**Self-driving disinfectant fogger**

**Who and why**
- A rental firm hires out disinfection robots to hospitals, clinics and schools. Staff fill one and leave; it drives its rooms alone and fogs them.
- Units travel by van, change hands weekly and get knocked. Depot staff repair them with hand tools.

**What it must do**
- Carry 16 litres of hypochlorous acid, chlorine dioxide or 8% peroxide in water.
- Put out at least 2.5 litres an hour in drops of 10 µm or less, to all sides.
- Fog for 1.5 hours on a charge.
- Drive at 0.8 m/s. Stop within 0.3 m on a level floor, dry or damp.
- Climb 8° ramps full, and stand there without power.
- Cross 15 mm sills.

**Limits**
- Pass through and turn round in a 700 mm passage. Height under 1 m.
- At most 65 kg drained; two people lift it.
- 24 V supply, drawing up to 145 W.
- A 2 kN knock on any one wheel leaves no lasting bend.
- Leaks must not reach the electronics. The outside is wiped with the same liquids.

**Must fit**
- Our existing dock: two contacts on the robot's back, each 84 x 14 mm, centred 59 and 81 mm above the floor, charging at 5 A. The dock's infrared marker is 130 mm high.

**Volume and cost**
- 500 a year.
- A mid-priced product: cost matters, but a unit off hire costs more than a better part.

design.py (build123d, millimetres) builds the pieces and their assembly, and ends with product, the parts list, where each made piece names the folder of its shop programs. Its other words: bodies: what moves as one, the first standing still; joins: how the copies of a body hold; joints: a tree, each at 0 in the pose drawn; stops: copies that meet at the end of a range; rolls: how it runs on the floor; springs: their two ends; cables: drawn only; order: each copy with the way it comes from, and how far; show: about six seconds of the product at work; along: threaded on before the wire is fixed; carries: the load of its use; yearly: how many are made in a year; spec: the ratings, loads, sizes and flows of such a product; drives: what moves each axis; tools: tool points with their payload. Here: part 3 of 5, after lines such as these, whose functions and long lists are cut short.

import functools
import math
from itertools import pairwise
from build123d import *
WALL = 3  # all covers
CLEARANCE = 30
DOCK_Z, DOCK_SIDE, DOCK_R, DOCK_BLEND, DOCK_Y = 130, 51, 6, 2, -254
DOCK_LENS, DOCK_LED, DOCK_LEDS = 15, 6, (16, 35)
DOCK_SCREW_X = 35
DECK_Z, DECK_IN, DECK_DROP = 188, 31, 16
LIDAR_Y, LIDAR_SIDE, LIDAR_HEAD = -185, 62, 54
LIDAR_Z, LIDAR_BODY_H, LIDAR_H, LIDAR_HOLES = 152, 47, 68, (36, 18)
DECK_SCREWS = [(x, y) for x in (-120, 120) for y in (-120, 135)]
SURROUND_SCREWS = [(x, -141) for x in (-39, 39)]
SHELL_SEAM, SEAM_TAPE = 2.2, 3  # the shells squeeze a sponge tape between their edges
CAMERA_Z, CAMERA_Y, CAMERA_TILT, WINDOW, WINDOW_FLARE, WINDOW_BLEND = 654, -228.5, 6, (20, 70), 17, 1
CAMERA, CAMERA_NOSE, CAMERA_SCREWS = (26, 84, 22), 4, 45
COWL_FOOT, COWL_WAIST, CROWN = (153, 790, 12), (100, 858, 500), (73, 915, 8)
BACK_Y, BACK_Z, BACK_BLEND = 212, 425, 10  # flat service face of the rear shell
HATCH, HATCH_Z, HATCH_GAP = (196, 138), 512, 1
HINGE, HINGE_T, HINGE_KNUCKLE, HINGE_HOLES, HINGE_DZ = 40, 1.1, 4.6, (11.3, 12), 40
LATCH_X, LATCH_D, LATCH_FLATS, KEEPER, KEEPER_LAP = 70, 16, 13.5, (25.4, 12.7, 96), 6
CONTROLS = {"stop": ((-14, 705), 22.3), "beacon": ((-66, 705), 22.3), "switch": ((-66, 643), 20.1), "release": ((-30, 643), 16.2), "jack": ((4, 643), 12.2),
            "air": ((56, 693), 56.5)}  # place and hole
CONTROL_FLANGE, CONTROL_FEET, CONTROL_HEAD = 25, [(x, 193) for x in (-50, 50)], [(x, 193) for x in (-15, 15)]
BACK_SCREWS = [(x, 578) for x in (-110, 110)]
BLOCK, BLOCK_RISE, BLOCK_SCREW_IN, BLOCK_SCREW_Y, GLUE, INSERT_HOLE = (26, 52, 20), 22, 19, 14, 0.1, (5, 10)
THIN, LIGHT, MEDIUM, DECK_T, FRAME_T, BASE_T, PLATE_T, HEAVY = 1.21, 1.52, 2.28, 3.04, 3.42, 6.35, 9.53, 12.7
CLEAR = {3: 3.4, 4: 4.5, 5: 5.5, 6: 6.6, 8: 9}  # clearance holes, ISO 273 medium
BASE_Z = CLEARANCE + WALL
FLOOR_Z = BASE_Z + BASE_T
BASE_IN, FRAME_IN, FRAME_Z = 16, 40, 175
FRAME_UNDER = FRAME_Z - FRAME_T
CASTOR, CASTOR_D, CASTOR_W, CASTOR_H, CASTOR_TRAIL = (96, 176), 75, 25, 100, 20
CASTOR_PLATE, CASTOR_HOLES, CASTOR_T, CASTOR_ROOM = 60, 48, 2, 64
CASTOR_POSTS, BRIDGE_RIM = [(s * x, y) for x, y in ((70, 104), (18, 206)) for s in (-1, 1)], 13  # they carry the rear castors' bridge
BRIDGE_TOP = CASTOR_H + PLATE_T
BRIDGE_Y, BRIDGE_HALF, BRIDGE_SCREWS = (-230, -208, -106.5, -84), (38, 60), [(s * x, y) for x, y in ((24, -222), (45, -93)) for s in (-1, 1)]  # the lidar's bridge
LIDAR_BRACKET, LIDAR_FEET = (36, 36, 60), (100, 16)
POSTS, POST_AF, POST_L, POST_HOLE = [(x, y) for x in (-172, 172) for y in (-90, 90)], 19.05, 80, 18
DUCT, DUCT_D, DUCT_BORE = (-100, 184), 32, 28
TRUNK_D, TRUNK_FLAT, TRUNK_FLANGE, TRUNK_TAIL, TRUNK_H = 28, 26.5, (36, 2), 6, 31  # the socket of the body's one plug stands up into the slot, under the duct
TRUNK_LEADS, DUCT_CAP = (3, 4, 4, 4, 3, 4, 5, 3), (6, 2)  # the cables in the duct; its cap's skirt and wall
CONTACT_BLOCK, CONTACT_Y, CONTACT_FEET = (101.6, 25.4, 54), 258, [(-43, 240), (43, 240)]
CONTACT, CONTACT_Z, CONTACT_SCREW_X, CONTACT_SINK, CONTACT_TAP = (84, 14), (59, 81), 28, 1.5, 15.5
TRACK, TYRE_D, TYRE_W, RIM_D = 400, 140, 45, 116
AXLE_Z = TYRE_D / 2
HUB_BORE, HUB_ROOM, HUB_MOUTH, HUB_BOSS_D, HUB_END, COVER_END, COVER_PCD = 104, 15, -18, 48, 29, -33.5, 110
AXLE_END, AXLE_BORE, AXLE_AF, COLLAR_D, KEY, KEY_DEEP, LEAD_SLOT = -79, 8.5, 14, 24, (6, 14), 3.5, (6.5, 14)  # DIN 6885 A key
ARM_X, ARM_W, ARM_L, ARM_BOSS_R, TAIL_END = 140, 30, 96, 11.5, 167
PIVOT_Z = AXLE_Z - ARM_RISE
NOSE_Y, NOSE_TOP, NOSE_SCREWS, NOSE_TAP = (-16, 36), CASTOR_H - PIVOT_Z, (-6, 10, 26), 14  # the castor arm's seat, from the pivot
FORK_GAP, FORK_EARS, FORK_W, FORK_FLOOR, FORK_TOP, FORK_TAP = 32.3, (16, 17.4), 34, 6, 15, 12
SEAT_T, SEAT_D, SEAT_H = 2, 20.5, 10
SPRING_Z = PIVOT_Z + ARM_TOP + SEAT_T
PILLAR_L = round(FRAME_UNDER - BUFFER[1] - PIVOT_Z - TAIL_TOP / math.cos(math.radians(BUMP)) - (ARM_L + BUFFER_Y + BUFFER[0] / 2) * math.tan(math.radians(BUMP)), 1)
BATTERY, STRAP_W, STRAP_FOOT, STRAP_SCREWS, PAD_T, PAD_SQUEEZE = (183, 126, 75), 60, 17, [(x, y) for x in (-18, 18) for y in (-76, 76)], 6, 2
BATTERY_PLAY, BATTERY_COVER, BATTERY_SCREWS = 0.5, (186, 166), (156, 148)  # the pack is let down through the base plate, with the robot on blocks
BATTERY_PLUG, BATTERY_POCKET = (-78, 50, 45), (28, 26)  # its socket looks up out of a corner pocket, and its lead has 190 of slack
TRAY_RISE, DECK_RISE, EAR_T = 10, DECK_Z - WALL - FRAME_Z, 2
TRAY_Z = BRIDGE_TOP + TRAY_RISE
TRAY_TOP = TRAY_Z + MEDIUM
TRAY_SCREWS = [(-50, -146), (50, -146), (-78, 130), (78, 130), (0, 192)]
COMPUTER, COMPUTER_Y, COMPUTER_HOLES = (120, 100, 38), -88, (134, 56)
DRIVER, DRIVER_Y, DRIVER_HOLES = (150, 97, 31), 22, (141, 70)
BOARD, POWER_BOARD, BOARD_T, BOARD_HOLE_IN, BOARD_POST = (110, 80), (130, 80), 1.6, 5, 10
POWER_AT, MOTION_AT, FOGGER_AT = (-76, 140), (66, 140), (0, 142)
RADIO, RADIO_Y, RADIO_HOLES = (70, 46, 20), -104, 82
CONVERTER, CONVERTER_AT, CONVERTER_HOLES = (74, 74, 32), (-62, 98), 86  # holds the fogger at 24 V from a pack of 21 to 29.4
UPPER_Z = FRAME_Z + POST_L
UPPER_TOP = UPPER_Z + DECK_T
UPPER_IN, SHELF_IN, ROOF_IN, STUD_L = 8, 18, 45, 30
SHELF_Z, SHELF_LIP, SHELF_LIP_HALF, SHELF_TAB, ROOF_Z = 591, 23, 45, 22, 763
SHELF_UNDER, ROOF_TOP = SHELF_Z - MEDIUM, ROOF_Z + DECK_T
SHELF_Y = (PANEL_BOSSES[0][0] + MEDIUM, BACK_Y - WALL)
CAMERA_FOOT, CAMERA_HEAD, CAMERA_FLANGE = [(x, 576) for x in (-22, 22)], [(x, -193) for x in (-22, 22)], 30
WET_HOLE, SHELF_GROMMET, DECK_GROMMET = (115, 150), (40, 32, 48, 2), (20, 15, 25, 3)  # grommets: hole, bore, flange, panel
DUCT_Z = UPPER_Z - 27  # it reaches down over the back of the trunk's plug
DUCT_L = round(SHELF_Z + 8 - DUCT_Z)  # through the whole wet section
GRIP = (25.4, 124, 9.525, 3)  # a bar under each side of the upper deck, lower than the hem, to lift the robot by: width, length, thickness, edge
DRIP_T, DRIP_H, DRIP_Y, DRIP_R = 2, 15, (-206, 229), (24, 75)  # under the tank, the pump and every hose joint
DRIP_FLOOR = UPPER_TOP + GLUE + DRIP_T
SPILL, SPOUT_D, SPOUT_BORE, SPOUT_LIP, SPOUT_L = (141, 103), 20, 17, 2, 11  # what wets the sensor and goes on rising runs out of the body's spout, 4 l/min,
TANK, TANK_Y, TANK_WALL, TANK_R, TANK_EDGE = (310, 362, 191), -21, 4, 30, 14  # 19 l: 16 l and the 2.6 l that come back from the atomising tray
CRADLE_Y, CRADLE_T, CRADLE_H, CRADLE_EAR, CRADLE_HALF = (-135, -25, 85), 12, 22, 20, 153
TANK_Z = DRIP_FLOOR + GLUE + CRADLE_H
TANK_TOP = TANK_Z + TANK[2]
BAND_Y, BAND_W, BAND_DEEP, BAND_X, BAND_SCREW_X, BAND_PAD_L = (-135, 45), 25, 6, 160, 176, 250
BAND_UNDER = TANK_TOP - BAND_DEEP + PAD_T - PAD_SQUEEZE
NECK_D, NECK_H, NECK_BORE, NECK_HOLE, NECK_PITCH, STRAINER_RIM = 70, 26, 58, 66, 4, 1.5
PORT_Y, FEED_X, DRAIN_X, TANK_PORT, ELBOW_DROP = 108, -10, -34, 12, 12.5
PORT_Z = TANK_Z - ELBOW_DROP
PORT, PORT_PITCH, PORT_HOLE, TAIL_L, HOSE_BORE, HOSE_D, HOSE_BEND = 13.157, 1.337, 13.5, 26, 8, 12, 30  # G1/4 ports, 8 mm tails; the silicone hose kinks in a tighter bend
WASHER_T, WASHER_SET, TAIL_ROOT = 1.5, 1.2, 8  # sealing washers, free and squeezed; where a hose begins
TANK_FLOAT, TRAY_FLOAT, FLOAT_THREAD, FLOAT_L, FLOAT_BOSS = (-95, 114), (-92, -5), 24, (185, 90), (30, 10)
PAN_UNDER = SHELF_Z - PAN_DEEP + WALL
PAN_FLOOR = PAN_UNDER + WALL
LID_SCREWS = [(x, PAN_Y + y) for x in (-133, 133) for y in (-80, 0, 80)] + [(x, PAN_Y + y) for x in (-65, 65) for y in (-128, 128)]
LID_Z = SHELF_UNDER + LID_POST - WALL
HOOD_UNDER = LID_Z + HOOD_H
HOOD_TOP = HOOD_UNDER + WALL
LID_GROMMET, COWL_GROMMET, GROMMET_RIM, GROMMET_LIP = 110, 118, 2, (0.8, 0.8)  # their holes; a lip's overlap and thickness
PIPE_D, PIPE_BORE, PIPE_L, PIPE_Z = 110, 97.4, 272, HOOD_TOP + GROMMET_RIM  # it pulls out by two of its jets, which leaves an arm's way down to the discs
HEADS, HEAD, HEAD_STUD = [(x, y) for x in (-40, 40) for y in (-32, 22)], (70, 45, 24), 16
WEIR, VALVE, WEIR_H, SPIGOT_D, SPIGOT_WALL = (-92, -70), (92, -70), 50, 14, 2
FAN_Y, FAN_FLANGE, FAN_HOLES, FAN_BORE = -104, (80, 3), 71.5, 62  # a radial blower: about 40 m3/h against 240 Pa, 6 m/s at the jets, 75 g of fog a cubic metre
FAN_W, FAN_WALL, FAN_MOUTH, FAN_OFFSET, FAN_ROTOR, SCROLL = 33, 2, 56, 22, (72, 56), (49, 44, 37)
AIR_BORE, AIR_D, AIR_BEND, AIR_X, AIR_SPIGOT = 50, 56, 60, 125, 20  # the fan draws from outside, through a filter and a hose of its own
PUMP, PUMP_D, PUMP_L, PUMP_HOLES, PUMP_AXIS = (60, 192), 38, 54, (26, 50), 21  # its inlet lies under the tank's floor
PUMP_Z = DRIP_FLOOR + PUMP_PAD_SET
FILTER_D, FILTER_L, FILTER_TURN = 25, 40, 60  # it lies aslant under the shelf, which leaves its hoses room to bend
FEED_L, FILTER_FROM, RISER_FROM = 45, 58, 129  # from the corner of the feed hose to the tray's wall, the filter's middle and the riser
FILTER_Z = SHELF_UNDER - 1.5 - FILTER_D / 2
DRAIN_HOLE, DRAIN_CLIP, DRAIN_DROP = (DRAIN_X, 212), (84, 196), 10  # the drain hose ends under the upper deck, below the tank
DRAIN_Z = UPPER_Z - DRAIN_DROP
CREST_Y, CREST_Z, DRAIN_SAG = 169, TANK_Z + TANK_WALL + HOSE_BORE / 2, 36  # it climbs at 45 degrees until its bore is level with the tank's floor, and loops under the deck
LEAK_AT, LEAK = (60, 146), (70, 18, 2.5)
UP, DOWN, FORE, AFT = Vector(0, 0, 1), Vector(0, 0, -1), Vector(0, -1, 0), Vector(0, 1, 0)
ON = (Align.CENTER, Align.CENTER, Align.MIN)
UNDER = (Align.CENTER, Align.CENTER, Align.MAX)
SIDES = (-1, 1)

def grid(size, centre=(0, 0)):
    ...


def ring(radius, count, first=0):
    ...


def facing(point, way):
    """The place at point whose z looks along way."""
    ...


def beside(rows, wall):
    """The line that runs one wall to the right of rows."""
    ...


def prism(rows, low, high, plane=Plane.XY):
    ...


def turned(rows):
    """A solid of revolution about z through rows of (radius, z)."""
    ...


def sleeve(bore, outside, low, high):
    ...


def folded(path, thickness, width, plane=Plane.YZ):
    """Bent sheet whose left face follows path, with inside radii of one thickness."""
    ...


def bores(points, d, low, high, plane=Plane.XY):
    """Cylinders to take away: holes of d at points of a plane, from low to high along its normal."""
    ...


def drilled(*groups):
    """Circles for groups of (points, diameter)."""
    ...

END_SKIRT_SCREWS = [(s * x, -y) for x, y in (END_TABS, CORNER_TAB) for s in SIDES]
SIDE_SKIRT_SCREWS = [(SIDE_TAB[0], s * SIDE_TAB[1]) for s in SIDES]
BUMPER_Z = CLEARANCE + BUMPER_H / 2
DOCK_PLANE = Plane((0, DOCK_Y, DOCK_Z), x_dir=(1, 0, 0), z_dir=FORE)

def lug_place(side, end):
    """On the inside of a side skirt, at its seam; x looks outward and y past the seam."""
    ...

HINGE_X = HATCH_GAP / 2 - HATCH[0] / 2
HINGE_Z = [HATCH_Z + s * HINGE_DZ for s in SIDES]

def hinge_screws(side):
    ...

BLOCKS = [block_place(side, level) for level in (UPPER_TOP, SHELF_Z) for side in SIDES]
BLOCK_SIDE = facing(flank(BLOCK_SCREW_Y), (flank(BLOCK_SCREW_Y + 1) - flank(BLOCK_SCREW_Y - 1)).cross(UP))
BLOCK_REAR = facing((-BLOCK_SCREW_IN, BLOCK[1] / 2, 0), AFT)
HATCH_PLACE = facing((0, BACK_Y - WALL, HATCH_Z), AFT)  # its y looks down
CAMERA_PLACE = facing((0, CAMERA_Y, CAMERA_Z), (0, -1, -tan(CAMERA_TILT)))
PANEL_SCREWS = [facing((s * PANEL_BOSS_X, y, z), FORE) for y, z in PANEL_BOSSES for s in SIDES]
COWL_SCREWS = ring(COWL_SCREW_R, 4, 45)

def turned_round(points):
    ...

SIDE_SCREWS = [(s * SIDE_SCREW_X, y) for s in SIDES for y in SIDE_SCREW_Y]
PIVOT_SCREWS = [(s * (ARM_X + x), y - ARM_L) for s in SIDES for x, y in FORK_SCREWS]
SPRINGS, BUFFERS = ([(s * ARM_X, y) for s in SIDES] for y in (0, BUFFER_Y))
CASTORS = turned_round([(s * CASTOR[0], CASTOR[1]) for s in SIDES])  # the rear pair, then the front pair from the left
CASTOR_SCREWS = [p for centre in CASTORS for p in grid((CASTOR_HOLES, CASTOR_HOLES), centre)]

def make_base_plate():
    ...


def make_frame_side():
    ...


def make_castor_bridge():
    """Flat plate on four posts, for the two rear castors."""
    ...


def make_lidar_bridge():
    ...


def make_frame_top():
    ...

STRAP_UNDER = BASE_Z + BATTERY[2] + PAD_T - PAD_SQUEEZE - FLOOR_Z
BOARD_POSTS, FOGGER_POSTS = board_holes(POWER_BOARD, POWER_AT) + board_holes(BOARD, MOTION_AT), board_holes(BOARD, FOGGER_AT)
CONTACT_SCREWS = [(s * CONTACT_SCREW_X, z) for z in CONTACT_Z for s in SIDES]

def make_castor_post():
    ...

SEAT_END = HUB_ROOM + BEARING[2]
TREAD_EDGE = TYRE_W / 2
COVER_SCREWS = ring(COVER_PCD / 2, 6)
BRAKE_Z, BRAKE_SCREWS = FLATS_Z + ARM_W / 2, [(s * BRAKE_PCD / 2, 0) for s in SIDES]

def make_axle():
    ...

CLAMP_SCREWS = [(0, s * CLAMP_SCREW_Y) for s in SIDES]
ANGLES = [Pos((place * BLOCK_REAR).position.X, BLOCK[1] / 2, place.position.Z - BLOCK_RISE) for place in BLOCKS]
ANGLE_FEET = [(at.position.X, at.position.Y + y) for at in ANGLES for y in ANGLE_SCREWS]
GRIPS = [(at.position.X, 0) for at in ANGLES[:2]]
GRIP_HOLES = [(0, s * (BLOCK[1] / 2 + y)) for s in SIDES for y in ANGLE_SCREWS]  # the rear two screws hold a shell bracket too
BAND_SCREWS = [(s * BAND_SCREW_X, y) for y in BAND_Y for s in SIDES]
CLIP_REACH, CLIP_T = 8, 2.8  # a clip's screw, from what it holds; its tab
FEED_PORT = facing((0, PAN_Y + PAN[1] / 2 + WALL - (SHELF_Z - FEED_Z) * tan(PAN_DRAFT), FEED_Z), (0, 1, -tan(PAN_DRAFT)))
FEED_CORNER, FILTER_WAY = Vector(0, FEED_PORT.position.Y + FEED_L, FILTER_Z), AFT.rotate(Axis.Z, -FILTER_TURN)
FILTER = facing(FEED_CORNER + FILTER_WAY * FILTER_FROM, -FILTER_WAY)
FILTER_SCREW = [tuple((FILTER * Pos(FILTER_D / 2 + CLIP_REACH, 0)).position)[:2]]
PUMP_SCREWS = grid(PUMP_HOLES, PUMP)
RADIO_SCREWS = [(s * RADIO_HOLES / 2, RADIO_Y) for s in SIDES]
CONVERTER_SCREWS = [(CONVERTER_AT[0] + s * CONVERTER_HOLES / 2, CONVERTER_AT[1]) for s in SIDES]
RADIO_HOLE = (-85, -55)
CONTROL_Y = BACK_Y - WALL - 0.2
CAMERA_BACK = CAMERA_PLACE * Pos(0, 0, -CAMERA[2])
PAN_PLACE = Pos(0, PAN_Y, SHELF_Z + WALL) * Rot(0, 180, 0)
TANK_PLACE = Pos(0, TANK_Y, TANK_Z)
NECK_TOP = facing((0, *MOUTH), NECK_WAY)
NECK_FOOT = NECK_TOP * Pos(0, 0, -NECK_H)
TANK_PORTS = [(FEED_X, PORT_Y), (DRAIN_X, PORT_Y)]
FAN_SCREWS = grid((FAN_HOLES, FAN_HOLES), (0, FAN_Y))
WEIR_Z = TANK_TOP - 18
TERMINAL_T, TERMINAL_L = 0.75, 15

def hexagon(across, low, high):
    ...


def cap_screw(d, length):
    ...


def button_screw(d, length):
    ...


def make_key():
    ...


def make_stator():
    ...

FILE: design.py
TRUNK_PINS = ring(9, len(TRUNK_LEADS))


def make_duct_cap():
    """It lies on the duct's rim, at z = 0, and closes round each cable."""
    (skirt, wall), r = DUCT_CAP, DUCT_D / 2 - 0.4
    with BuildPart() as cap:
        add(turned([(0, 0), (r, 0), (r, -skirt), (r + wall, -skirt), (r + wall, wall, 1), (0, wall)]))
        for at, d in zip(TRUNK_PINS, TRUNK_LEADS):
            add(bores([at], d, 0, wall), mode=Mode.SUBTRACT)
    return cap.part


CASTOR_RACE, CASTOR_HUB, CASTOR_PIN = 8, CASTOR_W + 4, 6
CASTOR_AXLE = facing((0, CASTOR_TRAIL, CASTOR_D / 2 - CASTOR_H), (1, 0, 0))


def make_castor_plate():
    crown = -CASTOR_T - CASTOR_RACE - CASTOR_T - 0.2
    with BuildPart() as plate:
        with BuildSketch():
            RectangleRounded(CASTOR_PLATE, CASTOR_PLATE, 5)
            add(drilled((grid((CASTOR_HOLES, CASTOR_HOLES)), CLEAR[5])), mode=Mode.SUBTRACT)
        extrude(amount=-CASTOR_T)
        add(turned([(0, -CASTOR_T), (15, -CASTOR_T), (19, -5.8), (4, -5.8), (4, crown), (6, crown), (4, crown - 2), (0, crown - 2)]))  # upper race and king pin
    return plate.part


def make_castor_fork():
    top, half, (_, y, z) = -CASTOR_T - CASTOR_RACE, CASTOR_HUB / 2 + CASTOR_T, CASTOR_AXLE.position
    with BuildPart() as fork:
        add(folded([(-half, -CASTOR_H), (-half, top), (half, top), (half, -CASTOR_H)], CASTOR_T, 2 * CASTOR_D, Plane.XZ))
        add(prism([(-20, top), (20, top), (y + 9, z - 8, 7), (y - 7, z - 8, 7), (-20, top - 8)], -half, half, Plane.YZ), mode=Mode.INTERSECT)
        add(turned([(0, top), (20, top), (19, top + 4), (0, top + 4)]))  # lower race
        Cylinder(4.1, 30, mode=Mode.SUBTRACT)
        with Locations(CASTOR_AXLE):
            Cylinder(CASTOR_PIN / 2, 2 * half)
            for s in SIDES:
                add(hexagon(10, *sorted((s * half, s * (half + 3.5)))))
    return fork.part


def make_castor_wheel():
    r, w, hub = CASTOR_D / 2, CASTOR_W / 2, CASTOR_HUB / 2 - 0.2
    half = [(CASTOR_PIN / 2 + 0.1, hub), (7, hub), (7, 5), (r - 9, 5), (r - 9, w), (r, w, 4)]
    with BuildPart() as wheel:
        with Locations(CASTOR_AXLE):
            add(turned(half + [(x, -z, *rest) for x, z, *rest in reversed(half)]))
    return wheel.part


def case(size, radius, ears=None, holes=(), sockets=()):
    """A housing on z = 0, with a screwing plate and sockets (place, width, height) that stand 3 proud."""
    with BuildPart() as unit:
        with BuildSketch():
            RectangleRounded(size[0], size[1], radius)
        extrude(amount=size[2])
        if ears:
            with BuildSketch():
                RectangleRounded(*ears, 3)
                add(drilled((holes, CLEAR[4])), mode=Mode.SUBTRACT)
            extrude(amount=EAR_T)
        for place, width, height in sockets:
            with Locations(place):
                Box(width, height, 6)
                Box(width - 2, height - 2, 3, align=ON, mode=Mode.SUBTRACT)
    return unit.part


def finned(unit, size, count):
    with BuildPart() as body:
        add(unit)
        with Locations((0, 0, size[2])):
            with GridLocations(size[0] / (count + 2), 0, count, 1):
                Box(size[0] / (count + 2) / 2, size[1], 10, mode=Mode.SUBTRACT)
    return body.part


COMPUTER_PLUGS = {name: (s * COMPUTER[0] / 2, y, 22) for s, names in ((-1, ("dock", "radio", "camera", "supply")), (1, ("lidar", "motion", "rear dock"))) for name, y in zip(names, (-40, -14, 0, 14))}
DRIVER_BODY = (DRIVER[0] - 20, *DRIVER[1:])
DRIVER_PLUGS = {"right": (-DRIVER_BODY[0] / 2, -DRIVER_Y, 14), "left": (DRIVER_BODY[0] / 2, -DRIVER_Y, 14), "supply": (-28, DRIVER[1] / 2, 20), "motion": (46, DRIVER[1] / 2, 20)}


def make_battery():
    with BuildPart() as pack:
        add(case(BATTERY, 6))
        with Locations(BATTERY_PLUG):
            Box(*BATTERY_POCKET, BATTERY[2], align=ON, mode=Mode.SUBTRACT)
            Box(17, 10, 3, align=ON)
            Box(15, 8, 3, align=ON, mode=Mode.SUBTRACT)
    return pack.part


def make_computer():
    sockets = [(facing(p, (p[0], 0, 0)), 12, 9) for p in COMPUTER_PLUGS.values()]
    return finned(case(COMPUTER, 4, (COMPUTER_HOLES[0] + 12, COMPUTER_HOLES[1] + 16), grid(COMPUTER_HOLES), sockets), COMPUTER, 12)


def make_motor_driver():
    sockets = [(facing(p, AFT if p[1] > 0 else (p[0], 0, 0)), 16, 10) for p in DRIVER_PLUGS.values()]
    return finned(case(DRIVER_BODY, 2, DRIVER[:2], grid(DRIVER_HOLES), sockets), DRIVER_BODY, 10)


def make_radio():
    return case(RADIO, 5, (RADIO_HOLES + 12, 16), [(x, 0) for x, _ in RADIO_SCREWS], [(facing((-20, RADIO[1] / 2, 11), AFT), 14, 11)])


CONVERTER_PLUGS = {"in": (18, CONVERTER[1] / 2, 16), "out": (-18, CONVERTER[1] / 2, 16)}


def make_converter():
    sockets = [(facing(p, AFT), 12, 9) for p in CONVERTER_PLUGS.values()]
    return finned(case(CONVERTER, 4, (CONVERTER_HOLES + 12, 24), [(s * CONVERTER_HOLES / 2, 0) for s in SIDES], sockets), CONVERTER, 7)


LIDAR_PLUG = (LIDAR_SIDE / 2, 0, 9)


def make_lidar():
    with BuildPart() as lidar:
        add(case((LIDAR_SIDE, LIDAR_SIDE, LIDAR_BODY_H), 8, sockets=[(facing(LIDAR_PLUG, (1, 0, 0)), 14, 9)]))
        fillet(lidar.edges().group_by(Axis.Z)[-1], 2)
        add(turned([(0, LIDAR_BODY_H), (LIDAR_HEAD / 2 - 3, LIDAR_BODY_H), (LIDAR_HEAD / 2, LIDAR_H - 5), (LIDAR_HEAD / 2, LIDAR_H, 2), (0, LIDAR_H)]))
        add(bores(grid(LIDAR_HOLES), 3, 0, 7), mode=Mode.SUBTRACT)
    return lidar.part


DOCK_DEEP = 2 * WALL + 13


def make_docking_camera():
    with BuildPart() as camera:
        with BuildSketch(Plane.XY.offset(-WALL)):
            RectangleRounded(2 * DOCK_SCREW_X + 10, DOCK_SIDE + 5, 4)
            add(drilled(([(s * DOCK_SCREW_X, 0) for s in SIDES], 3.2)), mode=Mode.SUBTRACT)
        extrude(amount=-WALL)
        with Locations((0, 0, -2 * WALL)):
            Box(44, 44, DOCK_DEEP - 2 * WALL, align=UNDER)
        r = DOCK_LENS / 2
        add(turned([(0, -WALL), (r, -WALL), (r, 2), (r - 2.5, 2), (r - 3.5, 0.5), (2, 0.5), (1.2, 1.1), (0, 1.1)]))
        with Locations(*grid(DOCK_LEDS)):
            add(turned([(0, -WALL), (DOCK_LED / 2, -WALL), (DOCK_LED / 2, 2, 2.5), (0, 2)]))
    return camera.part


# ---------------------------------------------------------------- bought units of the body
def make_depth_camera():
    with BuildPart() as camera:
        with BuildSketch():
            SlotOverall(WINDOW[1] + 2, WINDOW[0] + 2, rotation=90)
        extrude(amount=-CAMERA_NOSE)
        with BuildSketch(Plane.XY.offset(-CAMERA_NOSE)):
            RectangleRounded(CAMERA[0], CAMERA[1], 10)
        extrude(amount=CAMERA_NOSE - CAMERA[2])
        for x, y, d in ((0, 24, 10), (-3.5, 11, 3.5), (3, 11, 6), (0, -1, 11), (0, -13, 9), (0, -25, 10)):  # imagers, projector and sensors
            with Locations((x, y)):
                add(turned([(0, -0.5), (d / 5, -0.5), (d / 4, -1.2), (d / 2 - 0.6, -1.2), (d / 2, 0), (0, 0)]), mode=Mode.SUBTRACT)
        add(bores([(0, s * CAMERA_SCREWS / 2) for s in SIDES], 3, -CAMERA[2], 6 - CAMERA[2]), mode=Mode.SUBTRACT)
        with Locations((0, 0, -CAMERA[2])):
            Box(9, 4, 6, mode=Mode.SUBTRACT)  # USB-C socket
    return camera.part


def barb(start):
    """A hose tail's outside along z, from its root."""
    r, end = HOSE_BORE / 2, start + TAIL_L - 6
    return [(r, start), (r, end - 5), (r + 0.4, end - 5), (r - 0.5, end)]


def make_hose_tail():
    with BuildPart() as tail:
        add(turned([(0, -10), (PORT / 2, -10), (PORT / 2, 0), *barb(6), (0, TAIL_L)]))
        add(hexagon(17, 0, 6))
        Cylinder(2.8, 2 * TAIL_L, mode=Mode.SUBTRACT)
    return tail.part


ELBOW_REACH = 8


def make_tank_tail():
    """An elbow under the keel, its mouth flush with the floor; the hose leaves toward +y."""
    r = TANK_PORT / 2
    with BuildPart() as tail:
        add(turned([(0, TANK_WALL), (r - 0.1, TANK_WALL), (r - 0.1, 0), (11, 0), (11, -3), (r, -3), (r, -ELBOW_DROP - r, 2), (0, -ELBOW_DROP - r)]))
        with Locations(facing((0, 0, -ELBOW_DROP), AFT)):
            add(turned([(0, 0), (5, 0), (5, ELBOW_REACH), *barb(ELBOW_REACH), (0, ELBOW_REACH + TAIL_L - 6)]))
            Cylinder(2.8, 2 * TAIL_L, align=ON, mode=Mode.SUBTRACT)
        add(bores([(0, 0)], 7, -ELBOW_DROP - 3.5, TANK_WALL), mode=Mode.SUBTRACT)
    return tail.part


def make_float_boss():
    (hole, high), r = FLOAT_BOSS, FLOAT_THREAD / 2
    return turned([(r, -TANK_WALL), (hole / 2 - 0.1, -TANK_WALL), (hole / 2 - 0.1, 0), (21, 0), (21, 3), (17, 3), (17, high), (r, high)])


VOLUTE_X = 8 - PUMP_L / 2


def make_pump():
    inlet, outlet = facing((-PUMP_L / 2, 0, PUMP_AXIS), (-1, 0, 0)), Pos(VOLUTE_X, 0, PUMP_AXIS)
    with BuildPart() as pump:
        add(case((PUMP_HOLES[0], 20, PUMP_AXIS), 2, (PUMP_HOLES[0] + 12, PUMP_HOLES[1] + 12), grid(PUMP_HOLES)))
        with Locations(inlet):
            add(turned([(0, -PUMP_L), (PUMP_D / 2 - 2, -PUMP_L, 3), (PUMP_D / 2 - 2, -16), (PUMP_D / 2, -16), (PUMP_D / 2, 0, 2), *barb(0), (0, TAIL_L - 6)]))
        with Locations(outlet):
            add(turned([(0, 0), (6, 0), (6, PUMP_D / 2), *barb(PUMP_D / 2), (0, PUMP_D / 2 + TAIL_L - 6)]))
            Cylinder(2.8, PUMP_D + TAIL_L, align=ON, mode=Mode.SUBTRACT)
        with Locations(inlet):
            add(turned([(0, -12), (14, -12), (14, -4), (2.8, -4), (2.8, TAIL_L), (0, TAIL_L)]), mode=Mode.SUBTRACT)
    return pump.part


def make_filter():
    half = [(2.8, FILTER_L / 2 + TAIL_L - 6), *barb(FILTER_L / 2)[::-1], (FILTER_D / 2, FILTER_L / 2, 3)]
    room = [(FILTER_D / 2 - 2, FILTER_L / 2 - 3), (2.8, FILTER_L / 2 - 3)]
    flipped = lambda rows: [(r, -z, *rest) for r, z, *rest in reversed(rows)]
    return turned(half + flipped(half) + flipped(room) + room)


def p_clip(d, size):
    """About what it holds, along z; its tab lies toward +x and bears on a face at +y."""
    with BuildPart() as clip:
        with BuildSketch():
            Circle(d / 2 + 1.5)
            with Locations((0, d / 2 + 1.5)):
                Rectangle(d / 2 + CLIP_REACH + size + 1, CLIP_T, align=(Align.MIN, Align.MAX))
            Circle(d / 2, mode=Mode.SUBTRACT)
        extrude(amount=size + 1, both=True)
        add(bores([(d / 2 + CLIP_REACH, 0)], size + 0.35, -d, 0, Plane.XZ), mode=Mode.SUBTRACT)
    return clip.part


def make_drain_clip():
    """About the hose, along z; its foot sticks to a face at +y."""
    with BuildPart() as clip:
        with BuildSketch():
            Circle(HOSE_D / 2 + 1.5)
            with Locations((0, DRAIN_DROP)):
                Rectangle(24, 1.5, align=(Align.CENTER, Align.MAX))
                Rectangle(4, DRAIN_DROP, align=(Align.CENTER, Align.MAX))
            Circle(HOSE_D / 2, mode=Mode.SUBTRACT)
            Rectangle(9, HOSE_D, align=(Align.CENTER, Align.MAX), mode=Mode.SUBTRACT)
        extrude(amount=8, both=True)
    return clip.part


def hose_clip(d):
    with BuildPart() as clip:
        add(sleeve(d - 0.6, d + 1, -3, 3))
        with Locations((d / 2 + 1.2, 0, 0)):
            Box(2.4, 4, 6)
    return clip.part


def hose(points, bore=HOSE_BORE, outside=HOSE_D, bend=HOSE_BEND):
    with BuildPart() as tube:
        with BuildLine() as way:
            FilletPolyline(*points, radius=bend)
        with BuildSketch(Plane(points[0], z_dir=Vector(points[1]) - Vector(points[0]))):
            Circle(outside / 2)
            Circle(bore / 2, mode=Mode.SUBTRACT)
        sweep(path=way.wire())
    return tube.part


PUMP_X, RISER_X, INLET_Z, DRAIN_END = PUMP[0] - PUMP_L / 2, PUMP[0] + VOLUTE_X, PUMP_Z + PUMP_AXIS, DRAIN_CLIP[0] + 30
BESIDE_HATCH = tuple(FEED_CORNER + FILTER_WAY * RISER_FROM)[:2]
FILTER_IN, FILTER_OUT = (tuple((FILTER * Pos(0, 0, s * (FILTER_L / 2 + 1))).position) for s in SIDES)
TAIL_Y = PORT_Y + ELBOW_REACH + 1  # where a hose begins
HOSES = {
    "Suction hose": [(FEED_X, TAIL_Y, PORT_Z), (FEED_X, TAIL_Y + TAIL_L, PORT_Z), (FEED_X - 20, PUMP[1], INLET_Z), (PUMP_X - 1, PUMP[1], INLET_Z)],
    "Riser hose": [(RISER_X, PUMP[1], INLET_Z + PUMP_D / 2 + 1), (RISER_X, PUMP[1], 350), (*BESIDE_HATCH, 410), (*BESIDE_HATCH, FILTER_Z), FILTER_IN],
    "Feed hose": [FILTER_OUT, tuple(FEED_CORNER), tuple((FEED_PORT * Pos(0, 0, TAIL_ROOT)).position)],
    "Drain hose": [(DRAIN_X, TAIL_Y, PORT_Z), (DRAIN_X, CREST_Y - (CREST_Z - PORT_Z), PORT_Z), (DRAIN_X, CREST_Y, CREST_Z), (*DRAIN_HOLE, CREST_Z), (*DRAIN_HOLE, DRAIN_Z - DRAIN_SAG),
                   (DRAIN_CLIP[0] - 18, DRAIN_CLIP[1], DRAIN_Z), (DRAIN_END, DRAIN_CLIP[1], DRAIN_Z)],
}
(AIR_IN_X, AIR_Z), AIR_IN_Y = CONTROLS["air"][0], CONTROL_Y - 12
FAN_AXIS = facing((0, FAN_Y - FAN_OFFSET, AIR_Z), (1, 0, 0))
AIR_WAY = [(FAN_W / 2 + 2, FAN_Y - FAN_OFFSET, AIR_Z), (AIR_X, FAN_Y - FAN_OFFSET, AIR_Z), (AIR_X, 40, AIR_Z), (AIR_IN_X, 130, AIR_Z), (AIR_IN_X, AIR_IN_Y - 1, AIR_Z)]


def make_drain_coupling():
    """It stays shut until the hose of a canister is clicked in."""
    return turned([(2.8, 7 - TAIL_L), *((r, 1 - z) for r, z in barb(0)[::-1]), (8.5, 1), (8.5, 12), (7, 12), (7, 16), (8.5, 16), (8.5, 24, 1), (5, 24), (5, 10), (0, 10), (0, 4), (2.8, 4)])


def grommet(pipe, hole, panel, squeeze=0.2):
    """It seals a pipe in a hole; its rim lies on z = 0."""
    bore, r = (pipe - squeeze * (hole - pipe)) / 2, hole / 2
    return turned([(bore, GROMMET_RIM), (r + 2.5, GROMMET_RIM, 1), (r + 2.5, 0), (r, 0), (r, -panel), (r + 0.8, -panel), (r - 1, -panel - 3), (bore, -panel - 3)])


def lip_grommet(pipe, hole, play):
    """A thin lip seals round the pipe and lets it slide with about 15 N; its rim lies on z = 0."""
    lip, bore, r, under = pipe / 2 - GROMMET_LIP[0], pipe / 2 + play, hole / 2, GROMMET_RIM - GROMMET_LIP[1]
    return turned([(lip, GROMMET_RIM), (r + 2.5, GROMMET_RIM, 1), (r + 2.5, 0), (r, 0), (r, -WALL), (r + 0.8, -WALL), (r - 1, -WALL - 3), (bore, -WALL - 3), (bore, under), (lip, under)])


def make_filler_neck():
    r, bore, spigot = NECK_D / 2, NECK_BORE / 2, NECK_HOLE / 2 - 0.1
    return turned([(bore, -TANK_WALL), (spigot - 1, -TANK_WALL), (spigot, 1 - TANK_WALL), (spigot, 0), (r + 7, 0), (r + 7, 4), (r, 4), (r, NECK_H - 1), (r - 1, NECK_H), (bore, NECK_H)])


def make_filler_cap():
    r = NECK_D / 2
    with BuildPart() as cap:
        add(turned([(1, 0), (r, 0), (r, -20), (r + 4, -20), (r + 4, 4, 3), (1, 4)]))
        with Locations((0, 0, -10)):
            with PolarLocations(r + 4.6, 12):
                Cylinder(2, 20, mode=Mode.SUBTRACT)
    return cap.part


def make_strainer():
    r = NECK_BORE / 2 - 0.5
    with BuildPart() as strainer:
        add(turned([(0, -60), (r - 4, -60), (r, 0), (r + 3.5, 0), (r + 3.5, STRAINER_RIM), (r - 1.5, STRAINER_RIM), (r - 5.5, -58.5), (0, -58.5)]))
        add(bores(ring(16, 12) + ring(7, 5), 3, -60, -58), mode=Mode.SUBTRACT)
    return strainer.part


FLOAT_SCREW = 14


def float_switch(length, *upper):
    """Floats at the stem's end and at the upper depths."""
    r = FLOAT_THREAD / 2
    with BuildPart() as switch:
        add(turned([(0, -length), (6, -length), (6, 3 - length), (4, 3 - length), (4, -FLOAT_SCREW), (r, -FLOAT_SCREW), (r, 0), (0, 0)]))
        for depth in (length - 3, *upper):
            add(turned([(0, -depth), (r - 2, -depth, 2), (r - 2, 20 - depth, 2), (0, 20 - depth)]))
        add(hexagon(30, 0, 8))
    return switch.part


def make_leak_sensor():
    with BuildPart() as sensor:
        with BuildSketch():
            RectangleRounded(*LEAK[:2], 3)
        extrude(amount=LEAK[2])
    return sensor.part


def make_fog_head():
    with BuildPart() as head:
        add(case(HEAD, HEAD[1] / 2 - 1))
        with Locations(*[(s * 16, 0, HEAD[2]) for s in SIDES]):
            add(turned([(0, -3), (10, -3), (12, 0), (0, 0)]), mode=Mode.SUBTRACT)  # 20 mm discs
        add(sleeve(6, HEAD_STUD, -14, 0))
    return head.part


def make_drain_valve():
    """Its shoulder bears under the tray on z = 0."""
    end = WEIR_Z - PAN_UNDER
    with BuildPart() as valve:
        add(turned([(0, end), (SPIGOT_D / 2 - 1, end), (SPIGOT_D / 2, end + 2), (SPIGOT_D / 2, -28), (13, -28), (13, 0), (PORT / 2, 0), (PORT / 2, 9), (0, 9)]))
        with Locations((0, -26, -15)):
            Box(26, 36, 24)  # coil
        Cylinder(3.5, 200, mode=Mode.SUBTRACT)
    return valve.part


def make_fan_frame():
    """The blower's scroll about its axis, with the inlet toward +z and the outlet's flange toward -y."""
    (side, thick), (large, middle, small), foot = FAN_FLANGE, SCROLL, HOOD_TOP - AIR_Z
    back, tongue, top, front, under = FAN_OFFSET + FAN_MOUTH / 2, FAN_OFFSET - FAN_MOUTH / 2, large - 2, -middle - 1, -small - 4
    rows = [(tongue, foot), (tongue, under), (front, under, small), (front, top, middle), (back, top, large), (back, foot)]
    with BuildPart() as frame:
        add(prism(rows, -FAN_W / 2, FAN_W / 2))
        with BuildSketch(Plane(facing((FAN_OFFSET, foot, 0), AFT))):
            RectangleRounded(side, side, 3.5)
            add(drilled((grid((FAN_HOLES, FAN_HOLES)), 4.3)), mode=Mode.SUBTRACT)
        extrude(amount=thick)
        add(bores([(0, 0)], AIR_BORE, 0, FAN_W / 2 + 2 + AIR_SPIGOT))
        add(prism(beside(rows, FAN_WALL), FAN_WALL - FAN_W / 2, FAN_W / 2 - FAN_WALL), mode=Mode.SUBTRACT)
        add(bores([(0, 0)], AIR_BORE - 2 * FAN_WALL, 0, 2 * FAN_W), mode=Mode.SUBTRACT)
    return frame.part


def make_fan_rotor():
    (outside, inside), half = FAN_ROTOR, FAN_W / 2 - FAN_WALL - 0.4
    with BuildPart() as rotor:
        add(turned([(0, -half), (outside / 2, -half), (outside / 2, 2 - half), (16, 2 - half), (15, 0, 4), (0, 0)]))
        with PolarLocations((outside + inside) / 4, 24):
            Box((outside - inside) / 2, 1, 2 * half - 1, rotation=(0, 0, 35))
    return rotor.part


AIR_THREAD = 56


def make_air_filter():
    r, root = AIR_BORE / 2, AIR_IN_Y - CONTROL_Y
    with BuildPart() as inlet:
        add(turned([(r - 2, root - AIR_SPIGOT), (r, root - AIR_SPIGOT), (r, root), (AIR_THREAD / 2, root), (AIR_THREAD / 2, 0), (36, 0), (36, 16, 3), (0, 16), (0, 14), (34, 14), (34, 2), (r - 2, 2)]))
        with BuildSketch(Plane.XY.offset(14)):
            with GridLocations(0, 8, 1, 8):
                Rectangle(64, 5.5)
            Circle(32, mode=Mode.INTERSECT)
        extrude(amount=2, mode=Mode.SUBTRACT)
    return inlet.part


def hinge_leaf(side, knuckles):
    plate, pitch = HINGE / 2 - HINGE_KNUCKLE / 2 - 0.2, HINGE / 3
    with BuildPart() as leaf:
        with Locations((side * (HINGE - plate) / 2, 0)):
            Box(plate, HINGE, HINGE_T, align=ON)
        for k in knuckles:
            with Locations((side * (HINGE_KNUCKLE / 4 + 0.15), k * pitch)):
                Box(HINGE_KNUCKLE / 2 + 0.3, pitch - 0.15, HINGE_T, align=ON)
            with Locations(facing((0, k * pitch, HINGE_KNUCKLE / 2), AFT)):
                Cylinder(HINGE_KNUCKLE / 2, pitch - 0.15)
        with Locations(facing((0, 0, HINGE_KNUCKLE / 2), AFT)):
            Cylinder(1.2 + 0.03 * (side > 0), HINGE - 0.15, mode=Mode.ADD if side < 0 else Mode.SUBTRACT)
        add(bores([(side * HINGE_HOLES[0], s * HINGE_HOLES[1]) for s in SIDES], 3.3, 0, HINGE_T), mode=Mode.SUBTRACT)
    return leaf.part


LATCH_L, LATCH_CAM, STOP_TRAVEL = 16, (30, 13, 2), 5


def make_latch_barrel():
    with BuildPart() as barrel:
        add(turned([(5.55, -LATCH_L), (LATCH_D / 2, -LATCH_L), (LATCH_D / 2, 0), (9.5, 0), (9.5, 2, 1), (5.55, 2)]))
        with Locations(*[(0, s * (LATCH_FLATS / 2 + 2)) for s in SIDES]):
            Box(LATCH_D, 4, LATCH_L, align=UNDER, mode=Mode.SUBTRACT)
    return barrel.part

def make_latch_plug():
    with BuildPart() as plug:
        add(turned([(0, -LATCH_L - 0.2), (5.5, -LATCH_L - 0.2), (5.5, 2), (0, 2)]))
        with Locations((0, 0, 2)):
            Box(2.3, 6.8, 2 * LATCH_L, mode=Mode.SUBTRACT)  # keyway
    return plug.part


def make_latch_cam():
    (reach, wide, thick), root = LATCH_CAM, -LATCH_L - 0.2
    with BuildPart() as cam:
        add(prism([(-wide / 2, -wide / 2, 6), (reach, -wide / 2, 3), (reach, wide / 2, 3), (-wide / 2, wide / 2, 6)], root - thick, root))
        add(hexagon(7, root - 5.5, root - thick))
    return cam.part


def make_stop_body():
    return turned([(0, -19), (11, -19), (11, 0), (14.75, 0), (14.75, 11, 1.5), (8.1, 11), (8.1, -STOP_TRAVEL), (0, -STOP_TRAVEL)])


def make_stop_head():
    return turned([(0, 0), (8, 0), (8, 20), (18, 20), (20, 30, 3), (12, 39, 12), (0, 39)])


def make_stop_contacts():
    with BuildPart() as contacts:
        with Locations((0, 0, -13)):
            Box(30, 36, 34, align=UNDER)
            Hole(11, 6)
    return contacts.part


def make_power_switch():
    with BuildPart() as switch:
        add(turned([(0, -14), (9, -14), (10, -MEDIUM - 3), (10.6, -MEDIUM), (10, -MEDIUM), (10, 0), (11.5, 0), (11.5, 2, 1), (0, 2)]))
        with Locations(Location((0, 0, 2), (12, 0, 0))):
            Cylinder(7.5, 4)  # rocker
        with Locations(*[(0, y, -14) for y in (-3.5, 3.5)]):
            Box(4.8, 0.8, 8, align=UNDER)
    return switch.part


def make_release_button():
    return turned([(0, -26), (7, -26), (7, -15), (8, -15), (8, 0), (9, 0), (9, 2, 0.8), (6.1, 2), (6.1, 1), (6, 1), (6, 2.3), (0, 2.3)])


def make_beacon():
    return turned([(0, -40), (10, -40), (10, -15), (11, -15), (11, 0), (14.5, 0), (14.5, 14, 5), (0, 14)])


def make_charge_jack():
    return turned([(0, -18), (5, -18), (5, -11), (6, -11), (6, 0), (7, 0), (7, 2), (2.85, 2), (2.85, -9), (1.25, -9), (1.25, 0), (0, 0)])  # 5.5 x 2.5 barrel plug


# ---------------------------------------------------------------- where the copies stand; of most pairs, the first is on the robot's right (-x)
def on(points, z, way=UP):
    return [facing((x, y, z), way) for x, y in points]


def within(places, *local):
    return [place * at for place in places for at in local]


def level(z):
    return [Pos(0, 0, z)]


def on_back(points, y=BACK_Y, way=AFT):
    return [facing((x, y, z), way) for x, z in points]


def behind(depth):
    """Turned over, against the back of a panel of that thickness."""
    return Pos(0, 0, -depth) * Rot(180, 0, 0)


HERE, HALVES = [Location()], [Location(), Rot(0, 0, 180)]
WHEELS = [Location(Plane((s * TRACK / 2, 0, AXLE_Z), x_dir=(0, s, 0), z_dir=(s, 0, 0))) for s in SIDES]
ARMS = [Pos(s * ARM_X, -ARM_L, PIVOT_Z) for s in SIDES]
FORKS = [ARMS[0] * Rot(0, 0, 180), ARMS[1]]
BEARINGS = within(WHEELS, Pos(0, 0, HUB_ROOM), Pos(0, 0, -SEAT_END))
CLAMP_Z = AXLE_Z - AXLE_AF / 2 - PLATE_T
BOARD_Z, FOGGER_Z = TRAY_Z + BOARD_POST, SHELF_UNDER + BOARD_POST
BUMPERS = within(level(BUMPER_Z), Rot(0, 180, 0), Location())
FLOATS = on([TANK_FLOAT], TANK_TOP + FLOAT_BOSS[1]) + on([TRAY_FLOAT], HOOD_TOP)
TERMINALS = [Location(Plane((-CONTACT_SCREW_X, CONTACT_Y - CONTACT_BLOCK[1] - 2.4, z), x_dir=(-1, 0, 0), z_dir=FORE)) for z in CONTACT_Z]
MOTOR_CLIP_X, CAMERA_LEAD = 82.5, (-152, (-35, -115))
LID_TOP, OUTLET_Z, DOCKS = LID_Z + WALL, PIPE_Z + PIPE_L, within(HALVES, DOCK_PLANE.location)
HINGES, LATCH = on_back([(HINGE_X, z) for z in HINGE_Z]), on_back([(LATCH_X, HATCH_Z)])
STOP, BEACON, SWITCH, RELEASE, JACK, AIR_IN = (on_back([at], CONTROL_Y) for at, _ in CONTROLS.values())
HINGE_SCREWS = hinge_screws(-1) + hinge_screws(1)


def hose_ends(*ways):
    return [facing(Vector(a) + (Vector(b) - Vector(a)).normalized() * 7, Vector(b) - Vector(a)) for way in ways for a, b in (way[:2], way[:-3:-1])]


AT = {
    "Base plate": level(BASE_Z), "Frame side": HALVES, "Frame top": level(FRAME_UNDER),
    "Castor post": on(CASTOR_POSTS, FLOOR_Z), "Castor bridge": level(CASTOR_H), "Lidar bridge": HERE,
    **dict.fromkeys(("Castor plate", "Castor fork", "Castor wheel"), on(CASTORS, CASTOR_H)),
    **dict.fromkeys(("Axle", "Stator key", "Stator", "Stator spacer", "Encoder reader", "Hub", "Magnet ring", "Tyre", "Hub cover", "Brake body", "Brake disc", "Release lever"), WHEELS),
    "Bearing inner ring": BEARINGS, "Bearing outer ring": BEARINGS,
    "Encoder ring": within(WHEELS, Pos(0, 0, -HUB_ROOM)), "Wheel seal": within(WHEELS, Pos(0, 0, COVER_END + 0.6)),
    "Swing arm": ARMS, "Castor arm": within(level(CASTOR_H + HEAVY / 2), Rot(0, 180, 0), Location()), "Pivot block": FORKS, "Axle clamp": on(SPRINGS, CLAMP_Z),
    "Pivot bush": within(ARMS, *(facing((s * ARM_W / 2, 0, 0), (s, 0, 0)) for s in SIDES)),
    "Pivot screw": within(FORKS, facing((-FORK_GAP / 2, 0, 0), (1, 0, 0))),
    "Spring seat": on(SPRINGS, SPRING_Z - SEAT_T) + on(SPRINGS, FRAME_UNDER, DOWN), "Spring": on(SPRINGS, SPRING_Z),
    "Bump pillar": on(BUFFERS, FRAME_UNDER, DOWN), "Buffer": on(BUFFERS, FLOOR_Z) + on(BUFFERS, FRAME_UNDER - PILLAR_L, DOWN),
    "Battery": level(BASE_Z), "Battery strap": level(FLOOR_Z), "Battery pad": level(FLOOR_Z + STRAP_UNDER - PAD_T), "Battery cover": level(BASE_Z - MEDIUM),
    "Tray standoff": on(TRAY_SCREWS, BRIDGE_TOP), "Electronics tray": level(TRAY_Z),
    "Computer": on([(0, COMPUTER_Y)], TRAY_TOP), "Motor driver": on([(0, DRIVER_Y)], TRAY_TOP),
    "Board standoff": on(BOARD_POSTS, TRAY_Z) + on(FOGGER_POSTS, SHELF_UNDER),
    "Cable clip": within(on([(s * MOTOR_CLIP_X, 0) for s in SIDES], TRAY_TOP), Rot(0, 0, 90)) + on([(CAMERA_LEAD[0], y) for y in CAMERA_LEAD[1]], SHELF_Z),
    "Power board": on([POWER_AT], BOARD_Z), "Motion board": on([MOTION_AT], BOARD_Z), "Fogger board": on([FOGGER_AT], FOGGER_Z),
    "Contact block": HERE, "Charging contact": on_back([(0, z) for z in CONTACT_Z], CONTACT_Y - CONTACT_SINK),
    "Contact screw": on_back(CONTACT_SCREWS, CONTACT_Y - CONTACT_SINK + DECK_T), "Contact nut": on_back(CONTACT_SCREWS, CONTACT_Y - CONTACT_BLOCK[1], FORE),
    "Plate nut": on_back(CONTACT_SCREWS, CONTACT_Y - CONTACT_SINK, FORE), "Ring terminal": TERMINALS, "Terminal nut": within(TERMINALS, Pos(0, 0, TERMINAL_T)),
    "Lidar bracket": on([(0, LIDAR_Y)], BRIDGE_TOP), "Lidar": on([(0, LIDAR_Y)], LIDAR_Z),
    "Deck standoff": on(DECK_SCREWS + SURROUND_SCREWS, FRAME_Z), "Base deck": HERE, "Lidar surround": level(DECK_Z - WALL),
    "Front skirt": HERE, "Rear skirt": HALVES[1:], "Side skirt": HALVES[::-1], "Skirt lug": [lug_place(side, end) for side in SIDES for end in SIDES],
    "Bumper": BUMPERS, "Bumper film": BUMPERS,
    "Docking bezel": DOCKS, "Docking camera": DOCKS, "Docking camera screw": within(DOCKS, *(Pos(s * DOCK_SCREW_X, 0) * behind(2 * WALL) for s in SIDES)),
    "Trunk socket": on([DUCT], FRAME_Z), "Trunk nut": on([DUCT], FRAME_UNDER, DOWN), **dict.fromkeys(("Trunk plug", "Coupling ring"), on([DUCT], FRAME_Z + TRUNK_H)),
    "Post": on(POSTS, FRAME_Z), "Cable duct": on([DUCT], DUCT_Z), "Duct cap": on([DUCT], DUCT_Z + DUCT_L), "Upper deck": level(UPPER_Z),
    "Lifting grip": on(GRIPS, UPPER_Z - GRIP[2] / 2), "Lower upright": on(POSTS, UPPER_TOP),
    "Shelf": HERE, "Upper upright": on(POSTS, SHELF_Z), "Top plate": level(ROOF_Z), "Shell bracket": ANGLES,
    "Deck grommet": on([RADIO_HOLE], ROOF_TOP), "Shelf grommet": on([TANK_FLOAT, WET_HOLE], SHELF_Z),
    "Stud": on(POSTS, UPPER_Z + DECK_T / 2 + STUD_L / 2) + on(POSTS, SHELF_Z - MEDIUM / 2 + STUD_L / 2),
    "Drip tray": [Pos(0, 0, DRIP_FLOOR - DRIP_T) * Rot(0, 180, 0)], "Leak sensor": on([LEAK_AT], DRIP_FLOOR),
    "Spill pipe": on([SPILL], CLEARANCE), "Spill spout": on([SPILL], DRIP_FLOOR + SPOUT_LIP - SPOUT_L),
    "Drain grommet": on([DRAIN_HOLE], DRIP_FLOOR), "Tank cradle": [facing((0, y, TANK_Z), FORE) for y in CRADLE_Y],
    "Tank": [TANK_PLACE], "Tank band": on([(0, y) for y in BAND_Y], UPPER_TOP), "Band pad": on([(0, y) for y in BAND_Y], BAND_UNDER - PAD_T),
    "Tank tail": on(TANK_PORTS, TANK_Z), "Tank grommet": on([WEIR, VALVE], TANK_TOP),
    "Float boss": on([TANK_FLOAT], TANK_TOP), "Float washer": FLOATS, "Tank float": within(FLOATS[:1], Pos(0, 0, WASHER_SET)),
    "Filler neck": [NECK_FOOT], "Strainer": [NECK_TOP], "Filler cap": [NECK_TOP * Pos(0, 0, STRAINER_RIM)], "Pump pad": on([PUMP], DRIP_FLOOR), "Pump": on([PUMP], PUMP_Z),
    "Hose tail": [FEED_PORT * Pos(0, 0, WASHER_SET)], "Port washer": [FEED_PORT] + on([VALVE], PAN_UNDER, DOWN), "Port nut": [FEED_PORT * behind(WALL), *on([VALVE], PAN_FLOOR)],
    "Atomising tray": [PAN_PLACE], "Drain valve": on([VALVE], PAN_UNDER - WASHER_SET), "Tray grommet": on([WEIR], PAN_FLOOR), "Standpipe": on([WEIR], WEIR_Z),
    "Fog head": on(HEADS, PAN_FLOOR + WASHER_SET), "Head washer": on(HEADS, PAN_FLOOR), "Head nut": on(HEADS, PAN_UNDER, DOWN),
    "Lid post": on(LID_SCREWS, SHELF_UNDER), "Lid gasket": level(SHELF_Z + WALL), "Tray lid": level(LID_Z), "Lid washer": on(LID_SCREWS, LID_TOP),
    "Baffle": level(HOOD_UNDER), "Lid grommet": level(HOOD_TOP), "Mist pipe": level(PIPE_Z),
    "Fan frame": [FAN_AXIS], "Fan rotor": [FAN_AXIS], "Fan nut": on(FAN_SCREWS, HOOD_TOP + FAN_FLANGE[1]),
    "Air hose": HERE, "Air hose clip": hose_ends(AIR_WAY), "Air filter": AIR_IN, "Air filter nut": within(AIR_IN, behind(MEDIUM)),
    "Tray float": within(FLOATS[1:], Pos(0, 0, WASHER_SET)), "Float nut": on([TRAY_FLOAT], HOOD_UNDER, DOWN),
    "Filter": [FILTER], "Filter clip": [FILTER], "Drain clip": [facing((*DRAIN_CLIP, DRAIN_Z), (-1, 0, 0))],
    **dict.fromkeys(HOSES, HERE), "Hose clip": hose_ends(*HOSES.values()), "Drain coupling": [facing(HOSES["Drain hose"][-1], (1, 0, 0))],
    "Radio": on([(0, RADIO_Y)], ROOF_TOP), "Converter": [Pos(*CONVERTER_AT, ROOF_Z) * Rot(0, 180, 0)],
    "Cowl": HERE, "Cowl seal": HERE, "Cowl grommet": level(CROWN[1]), "Mist outlet": level(OUTLET_Z),
    "Camera bracket": HERE, "Depth camera": [CAMERA_PLACE], "Camera panel": HERE, "Panel screw": within(PANEL_SCREWS, behind(MEDIUM)),
    "Front shell": HERE, "Rear shell": HERE, "Seam tape": [Location(), Pos(0, SEAM_TAPE - SHELL_SEAM) * HALVES[1]], "Shell block": BLOCKS, "Block insert": within(BLOCKS, BLOCK_SIDE, BLOCK_REAR),
    "Hatch": [HATCH_PLACE], "Hinge fixed leaf": HINGES, "Hinge moving leaf": HINGES, "Hinge nut": on_back(HINGE_SCREWS, BACK_Y - WALL, FORE),
    "Hatch keeper": [Pos(HATCH[0] / 2 - KEEPER_LAP + KEEPER[0] / 2, BACK_Y - WALL - GLUE - KEEPER[1] / 2, HATCH_Z - KEEPER[2] / 2)],
    **dict.fromkeys(("Lock barrel", "Lock plug", "Lock cam"), LATCH), "Lock nut": within(LATCH, behind(WALL)),
    **dict.fromkeys(("Stop button body", "Stop button head", "Stop button contacts"), STOP), "Stop button nut": within(STOP, behind(MEDIUM)),
    "Control panel": HERE, "Power switch": SWITCH, "Charge jack": JACK, "Jack nut": within(JACK, behind(MEDIUM)),
    "Release button": RELEASE, "Release nut": within(RELEASE, behind(MEDIUM)), "Beacon": BEACON, "Beacon nut": within(BEACON, behind(MEDIUM)),
}

# Socket screws: thread, length and places. Button heads (ISO 7380), but for the cap screws (ISO 4762).
# Those of wheels, arms, castors and frame, the studs and the shoulder screws go in with medium thread-locker.
SCREWS = {
    "Castor screw": (5, 10, on(CASTOR_SCREWS, CASTOR_H - CASTOR_T, DOWN)),
    "Castor arm screw": (8, 25, within(ARMS, *on([(0, y) for y in NOSE_SCREWS], NOSE_TOP + HEAVY))),
    "Castor post screw": (8, 20, on(CASTOR_POSTS, BASE_Z, DOWN) + on(CASTOR_POSTS, BRIDGE_TOP)),
    "Bridge screw": (6, 10, on(BRIDGE_SCREWS, FLOOR_Z + FRAME_T)),
    "Frame foot screw": (6, 16, on(SIDE_SCREWS, BASE_Z, DOWN)),
    "Pivot block screw": (6, 16, on(PIVOT_SCREWS, BASE_Z, DOWN)),
    "Hub screw": (3, 10, within(WHEELS, *on(COVER_SCREWS, -TREAD_EDGE, DOWN))),
    "Clamp screw": (6, 20, within(AT["Axle clamp"], *on(CLAMP_SCREWS, 0, DOWN))),
    "Brake screw": (5, 35, within(WHEELS, *on(BRAKE_SCREWS, BRAKE_Z - ARM_W, DOWN))),
    "Seat screw": (5, 16, within(AT["Spring seat"], Pos(0, 0, SEAT_H))),
    "Strap screw": (5, 8, on(STRAP_SCREWS, FLOOR_Z + MEDIUM)),
    "Battery cover screw": (5, 8, on(grid(BATTERY_SCREWS), BASE_Z - MEDIUM, DOWN)),
    "Contact block screw": (5, 20, on(CONTACT_FEET, BASE_Z, DOWN)),
    "Tray screw": (4, 8, on(TRAY_SCREWS, TRAY_TOP)),
    "Unit screw": (4, 8, on(grid(COMPUTER_HOLES, (0, COMPUTER_Y)) + grid(DRIVER_HOLES, (0, DRIVER_Y)), TRAY_TOP + EAR_T)),
    "Board screw": (3, 6, within(AT["Board standoff"], Pos(0, 0, BOARD_POST + BOARD_T))),
    "Lidar screw": (3, 8, on(grid(LIDAR_HOLES, (0, LIDAR_Y)), LIDAR_Z - MEDIUM, DOWN)),
    "Lidar bracket screw": (4, 8, on(grid(LIDAR_FEET, (0, LIDAR_Y)), BRIDGE_TOP + MEDIUM)),
    "Pillar screw": (6, 12, on(BUFFERS, FRAME_Z)),
    "Frame top screw": (6, 12, on(SIDE_SCREWS, FRAME_Z)),
    "Post screw": (8, 16, on(POSTS, FRAME_UNDER, DOWN)),
    "Deck screw": (4, 8, on(DECK_SCREWS + SURROUND_SCREWS, DECK_Z)),
    "Skirt screw": (4, 8, on(turned_round(END_SKIRT_SCREWS + SIDE_SKIRT_SCREWS), CLEARANCE, DOWN)),
    "Band screw": (5, 8, on(BAND_SCREWS, UPPER_TOP + LIGHT)),
    "Pump screw": (4, 12, on(PUMP_SCREWS, PUMP_Z + EAR_T)),
    "Grip screw": (4, 12, within(on(GRIPS, UPPER_TOP), *on(GRIP_HOLES[:2], 0), *on(GRIP_HOLES[2:], MEDIUM))),
    "Bracket screw": (4, 8, on(ANGLE_FEET[4:], SHELF_Z + MEDIUM)),
    "Fan screw": (4, 16, on(FAN_SCREWS, HOOD_UNDER - THIN, DOWN)),
    "Lid screw": (3, 8, on(LID_SCREWS, LID_TOP + 0.5)),
    "Filter clip screw": (5, 8, on(FILTER_SCREW, SHELF_UNDER - CLIP_T, DOWN)),
    "Control panel screw": (4, 8, on(CONTROL_FEET, SHELF_Z + MEDIUM) + on(CONTROL_HEAD, ROOF_TOP)),
    "Converter screw": (4, 8, on(CONVERTER_SCREWS, ROOF_Z - EAR_T, DOWN)),
    "Camera screw": (3, 6, within([CAMERA_BACK], *(Pos(0, s * CAMERA_SCREWS / 2) * behind(MEDIUM) for s in SIDES))),
    "Camera bracket screw": (4, 8, on_back(CAMERA_FOOT, SHELF_Y[0] - MEDIUM, FORE) + on(CAMERA_HEAD, ROOF_Z - MEDIUM, DOWN)),
    "Top plate screw": (8, 16, on(POSTS, ROOF_TOP)),
    "Radio screw": (4, 8, on(RADIO_SCREWS, ROOF_TOP + EAR_T)),
    "Cowl screw": (4, 10, on(COWL_SCREWS, ROOF_TOP + WALL)),
    "Block screw": (4, 10, within(BLOCKS, BLOCK_REAR * Pos(0, 0, MEDIUM))),
    "Shell screw": (4, 10, within(BLOCKS, BLOCK_SIDE * Pos(0, 0, WALL + GLUE))),
    "Back screw": (4, 8, on_back(BACK_SCREWS)),
    "Hinge screw": (3, 10, on_back(HINGE_SCREWS, BACK_Y + HINGE_T)),
}
CAP_SCREWS = ("Castor arm screw", "Clamp screw", "Seat screw")
AT.update({name: places for name, (_, _, places) in SCREWS.items()})


def far_side(name, depth):
    return within(AT[name], behind(depth))


# Self-clinching nuts by sheet and thread; each sits on the side away from its screw's head
CLINCHED = {
    "Lidar bridge-1": {4: far_side("Tray standoff", FRAME_T)[:2] + far_side("Lidar bracket screw", MEDIUM + FRAME_T)},
    "Frame side-1": {6: far_side("Frame foot screw", BASE_T + FRAME_T)[3:] + far_side("Frame top screw", 2 * FRAME_T)[3:]},
    "Frame side-2": {6: far_side("Frame foot screw", BASE_T + FRAME_T)[:3] + far_side("Frame top screw", 2 * FRAME_T)[:3]},
    "Electronics tray-1": {4: far_side("Unit screw", EAR_T + MEDIUM)},
    "Frame top-1": {5: far_side("Seat screw", SEAT_H + FRAME_T)[2:], 4: far_side("Deck standoff", FRAME_T)},
    "Upper deck-1": {5: far_side("Band screw", LIGHT + DECK_T), 4: far_side("Pump screw", PUMP_Z + EAR_T - UPPER_Z)},
    "Shelf-1": {5: far_side("Filter clip screw", CLIP_T + MEDIUM),
                4: far_side("Bracket screw", 2 * MEDIUM) + far_side("Camera bracket screw", 2 * MEDIUM)[:2] + far_side("Back screw", WALL + MEDIUM)
                + far_side("Control panel screw", 2 * MEDIUM)[:2]},
    "Control panel-1": {4: far_side("Control panel screw", DECK_T + MEDIUM)[2:]},
    "Top plate-1": {4: far_side("Radio screw", EAR_T + DECK_T) + far_side("Cowl screw", WALL + DECK_T) + far_side("Camera bracket screw", MEDIUM + DECK_T)[2:]
                    + far_side("Converter screw", EAR_T + DECK_T)},
}
NUTS = {d: [(sheet, at) for sheet, nuts in CLINCHED.items() for at in nuts.get(d, [])] for d in (4, 5, 6)}
AT.update({f"Clinch nut M{d}": [at for _, at in nuts] for d, nuts in NUTS.items()})


def socket_screw(name):
    return (cap_screw if name in CAP_SCREWS else button_screw)(*SCREWS[name][:2])


def placed(name, piece):
    return [at * piece for at in AT[name]]


if __name__ == "__main__":
    assembly = Compound(children=[
        *placed("Base plate", make_base_plate()),  # Base plate
        *placed("Frame side", make_frame_side()),  # Frame side
        *placed("Castor post", make_castor_post()),  # Castor post
        *placed("Castor bridge", make_castor_bridge()),  # Castor bridge
        *placed("Lidar bridge", make_lidar_bridge()),  # Lidar bridge
        *placed("Frame top", make_frame_top()),  # Frame top
        *placed("Castor plate", make_castor_plate()),  # Castor plate
        *placed("Castor fork", make_castor_fork()),  # Castor fork
        *placed("Castor wheel", make_castor_wheel()),  # Castor wheel
        *placed("Axle", make_axle()),  # Axle
        *placed("Stator key", make_key()),  # Stator key
        *placed("Stator", make_stator()),  # Stator
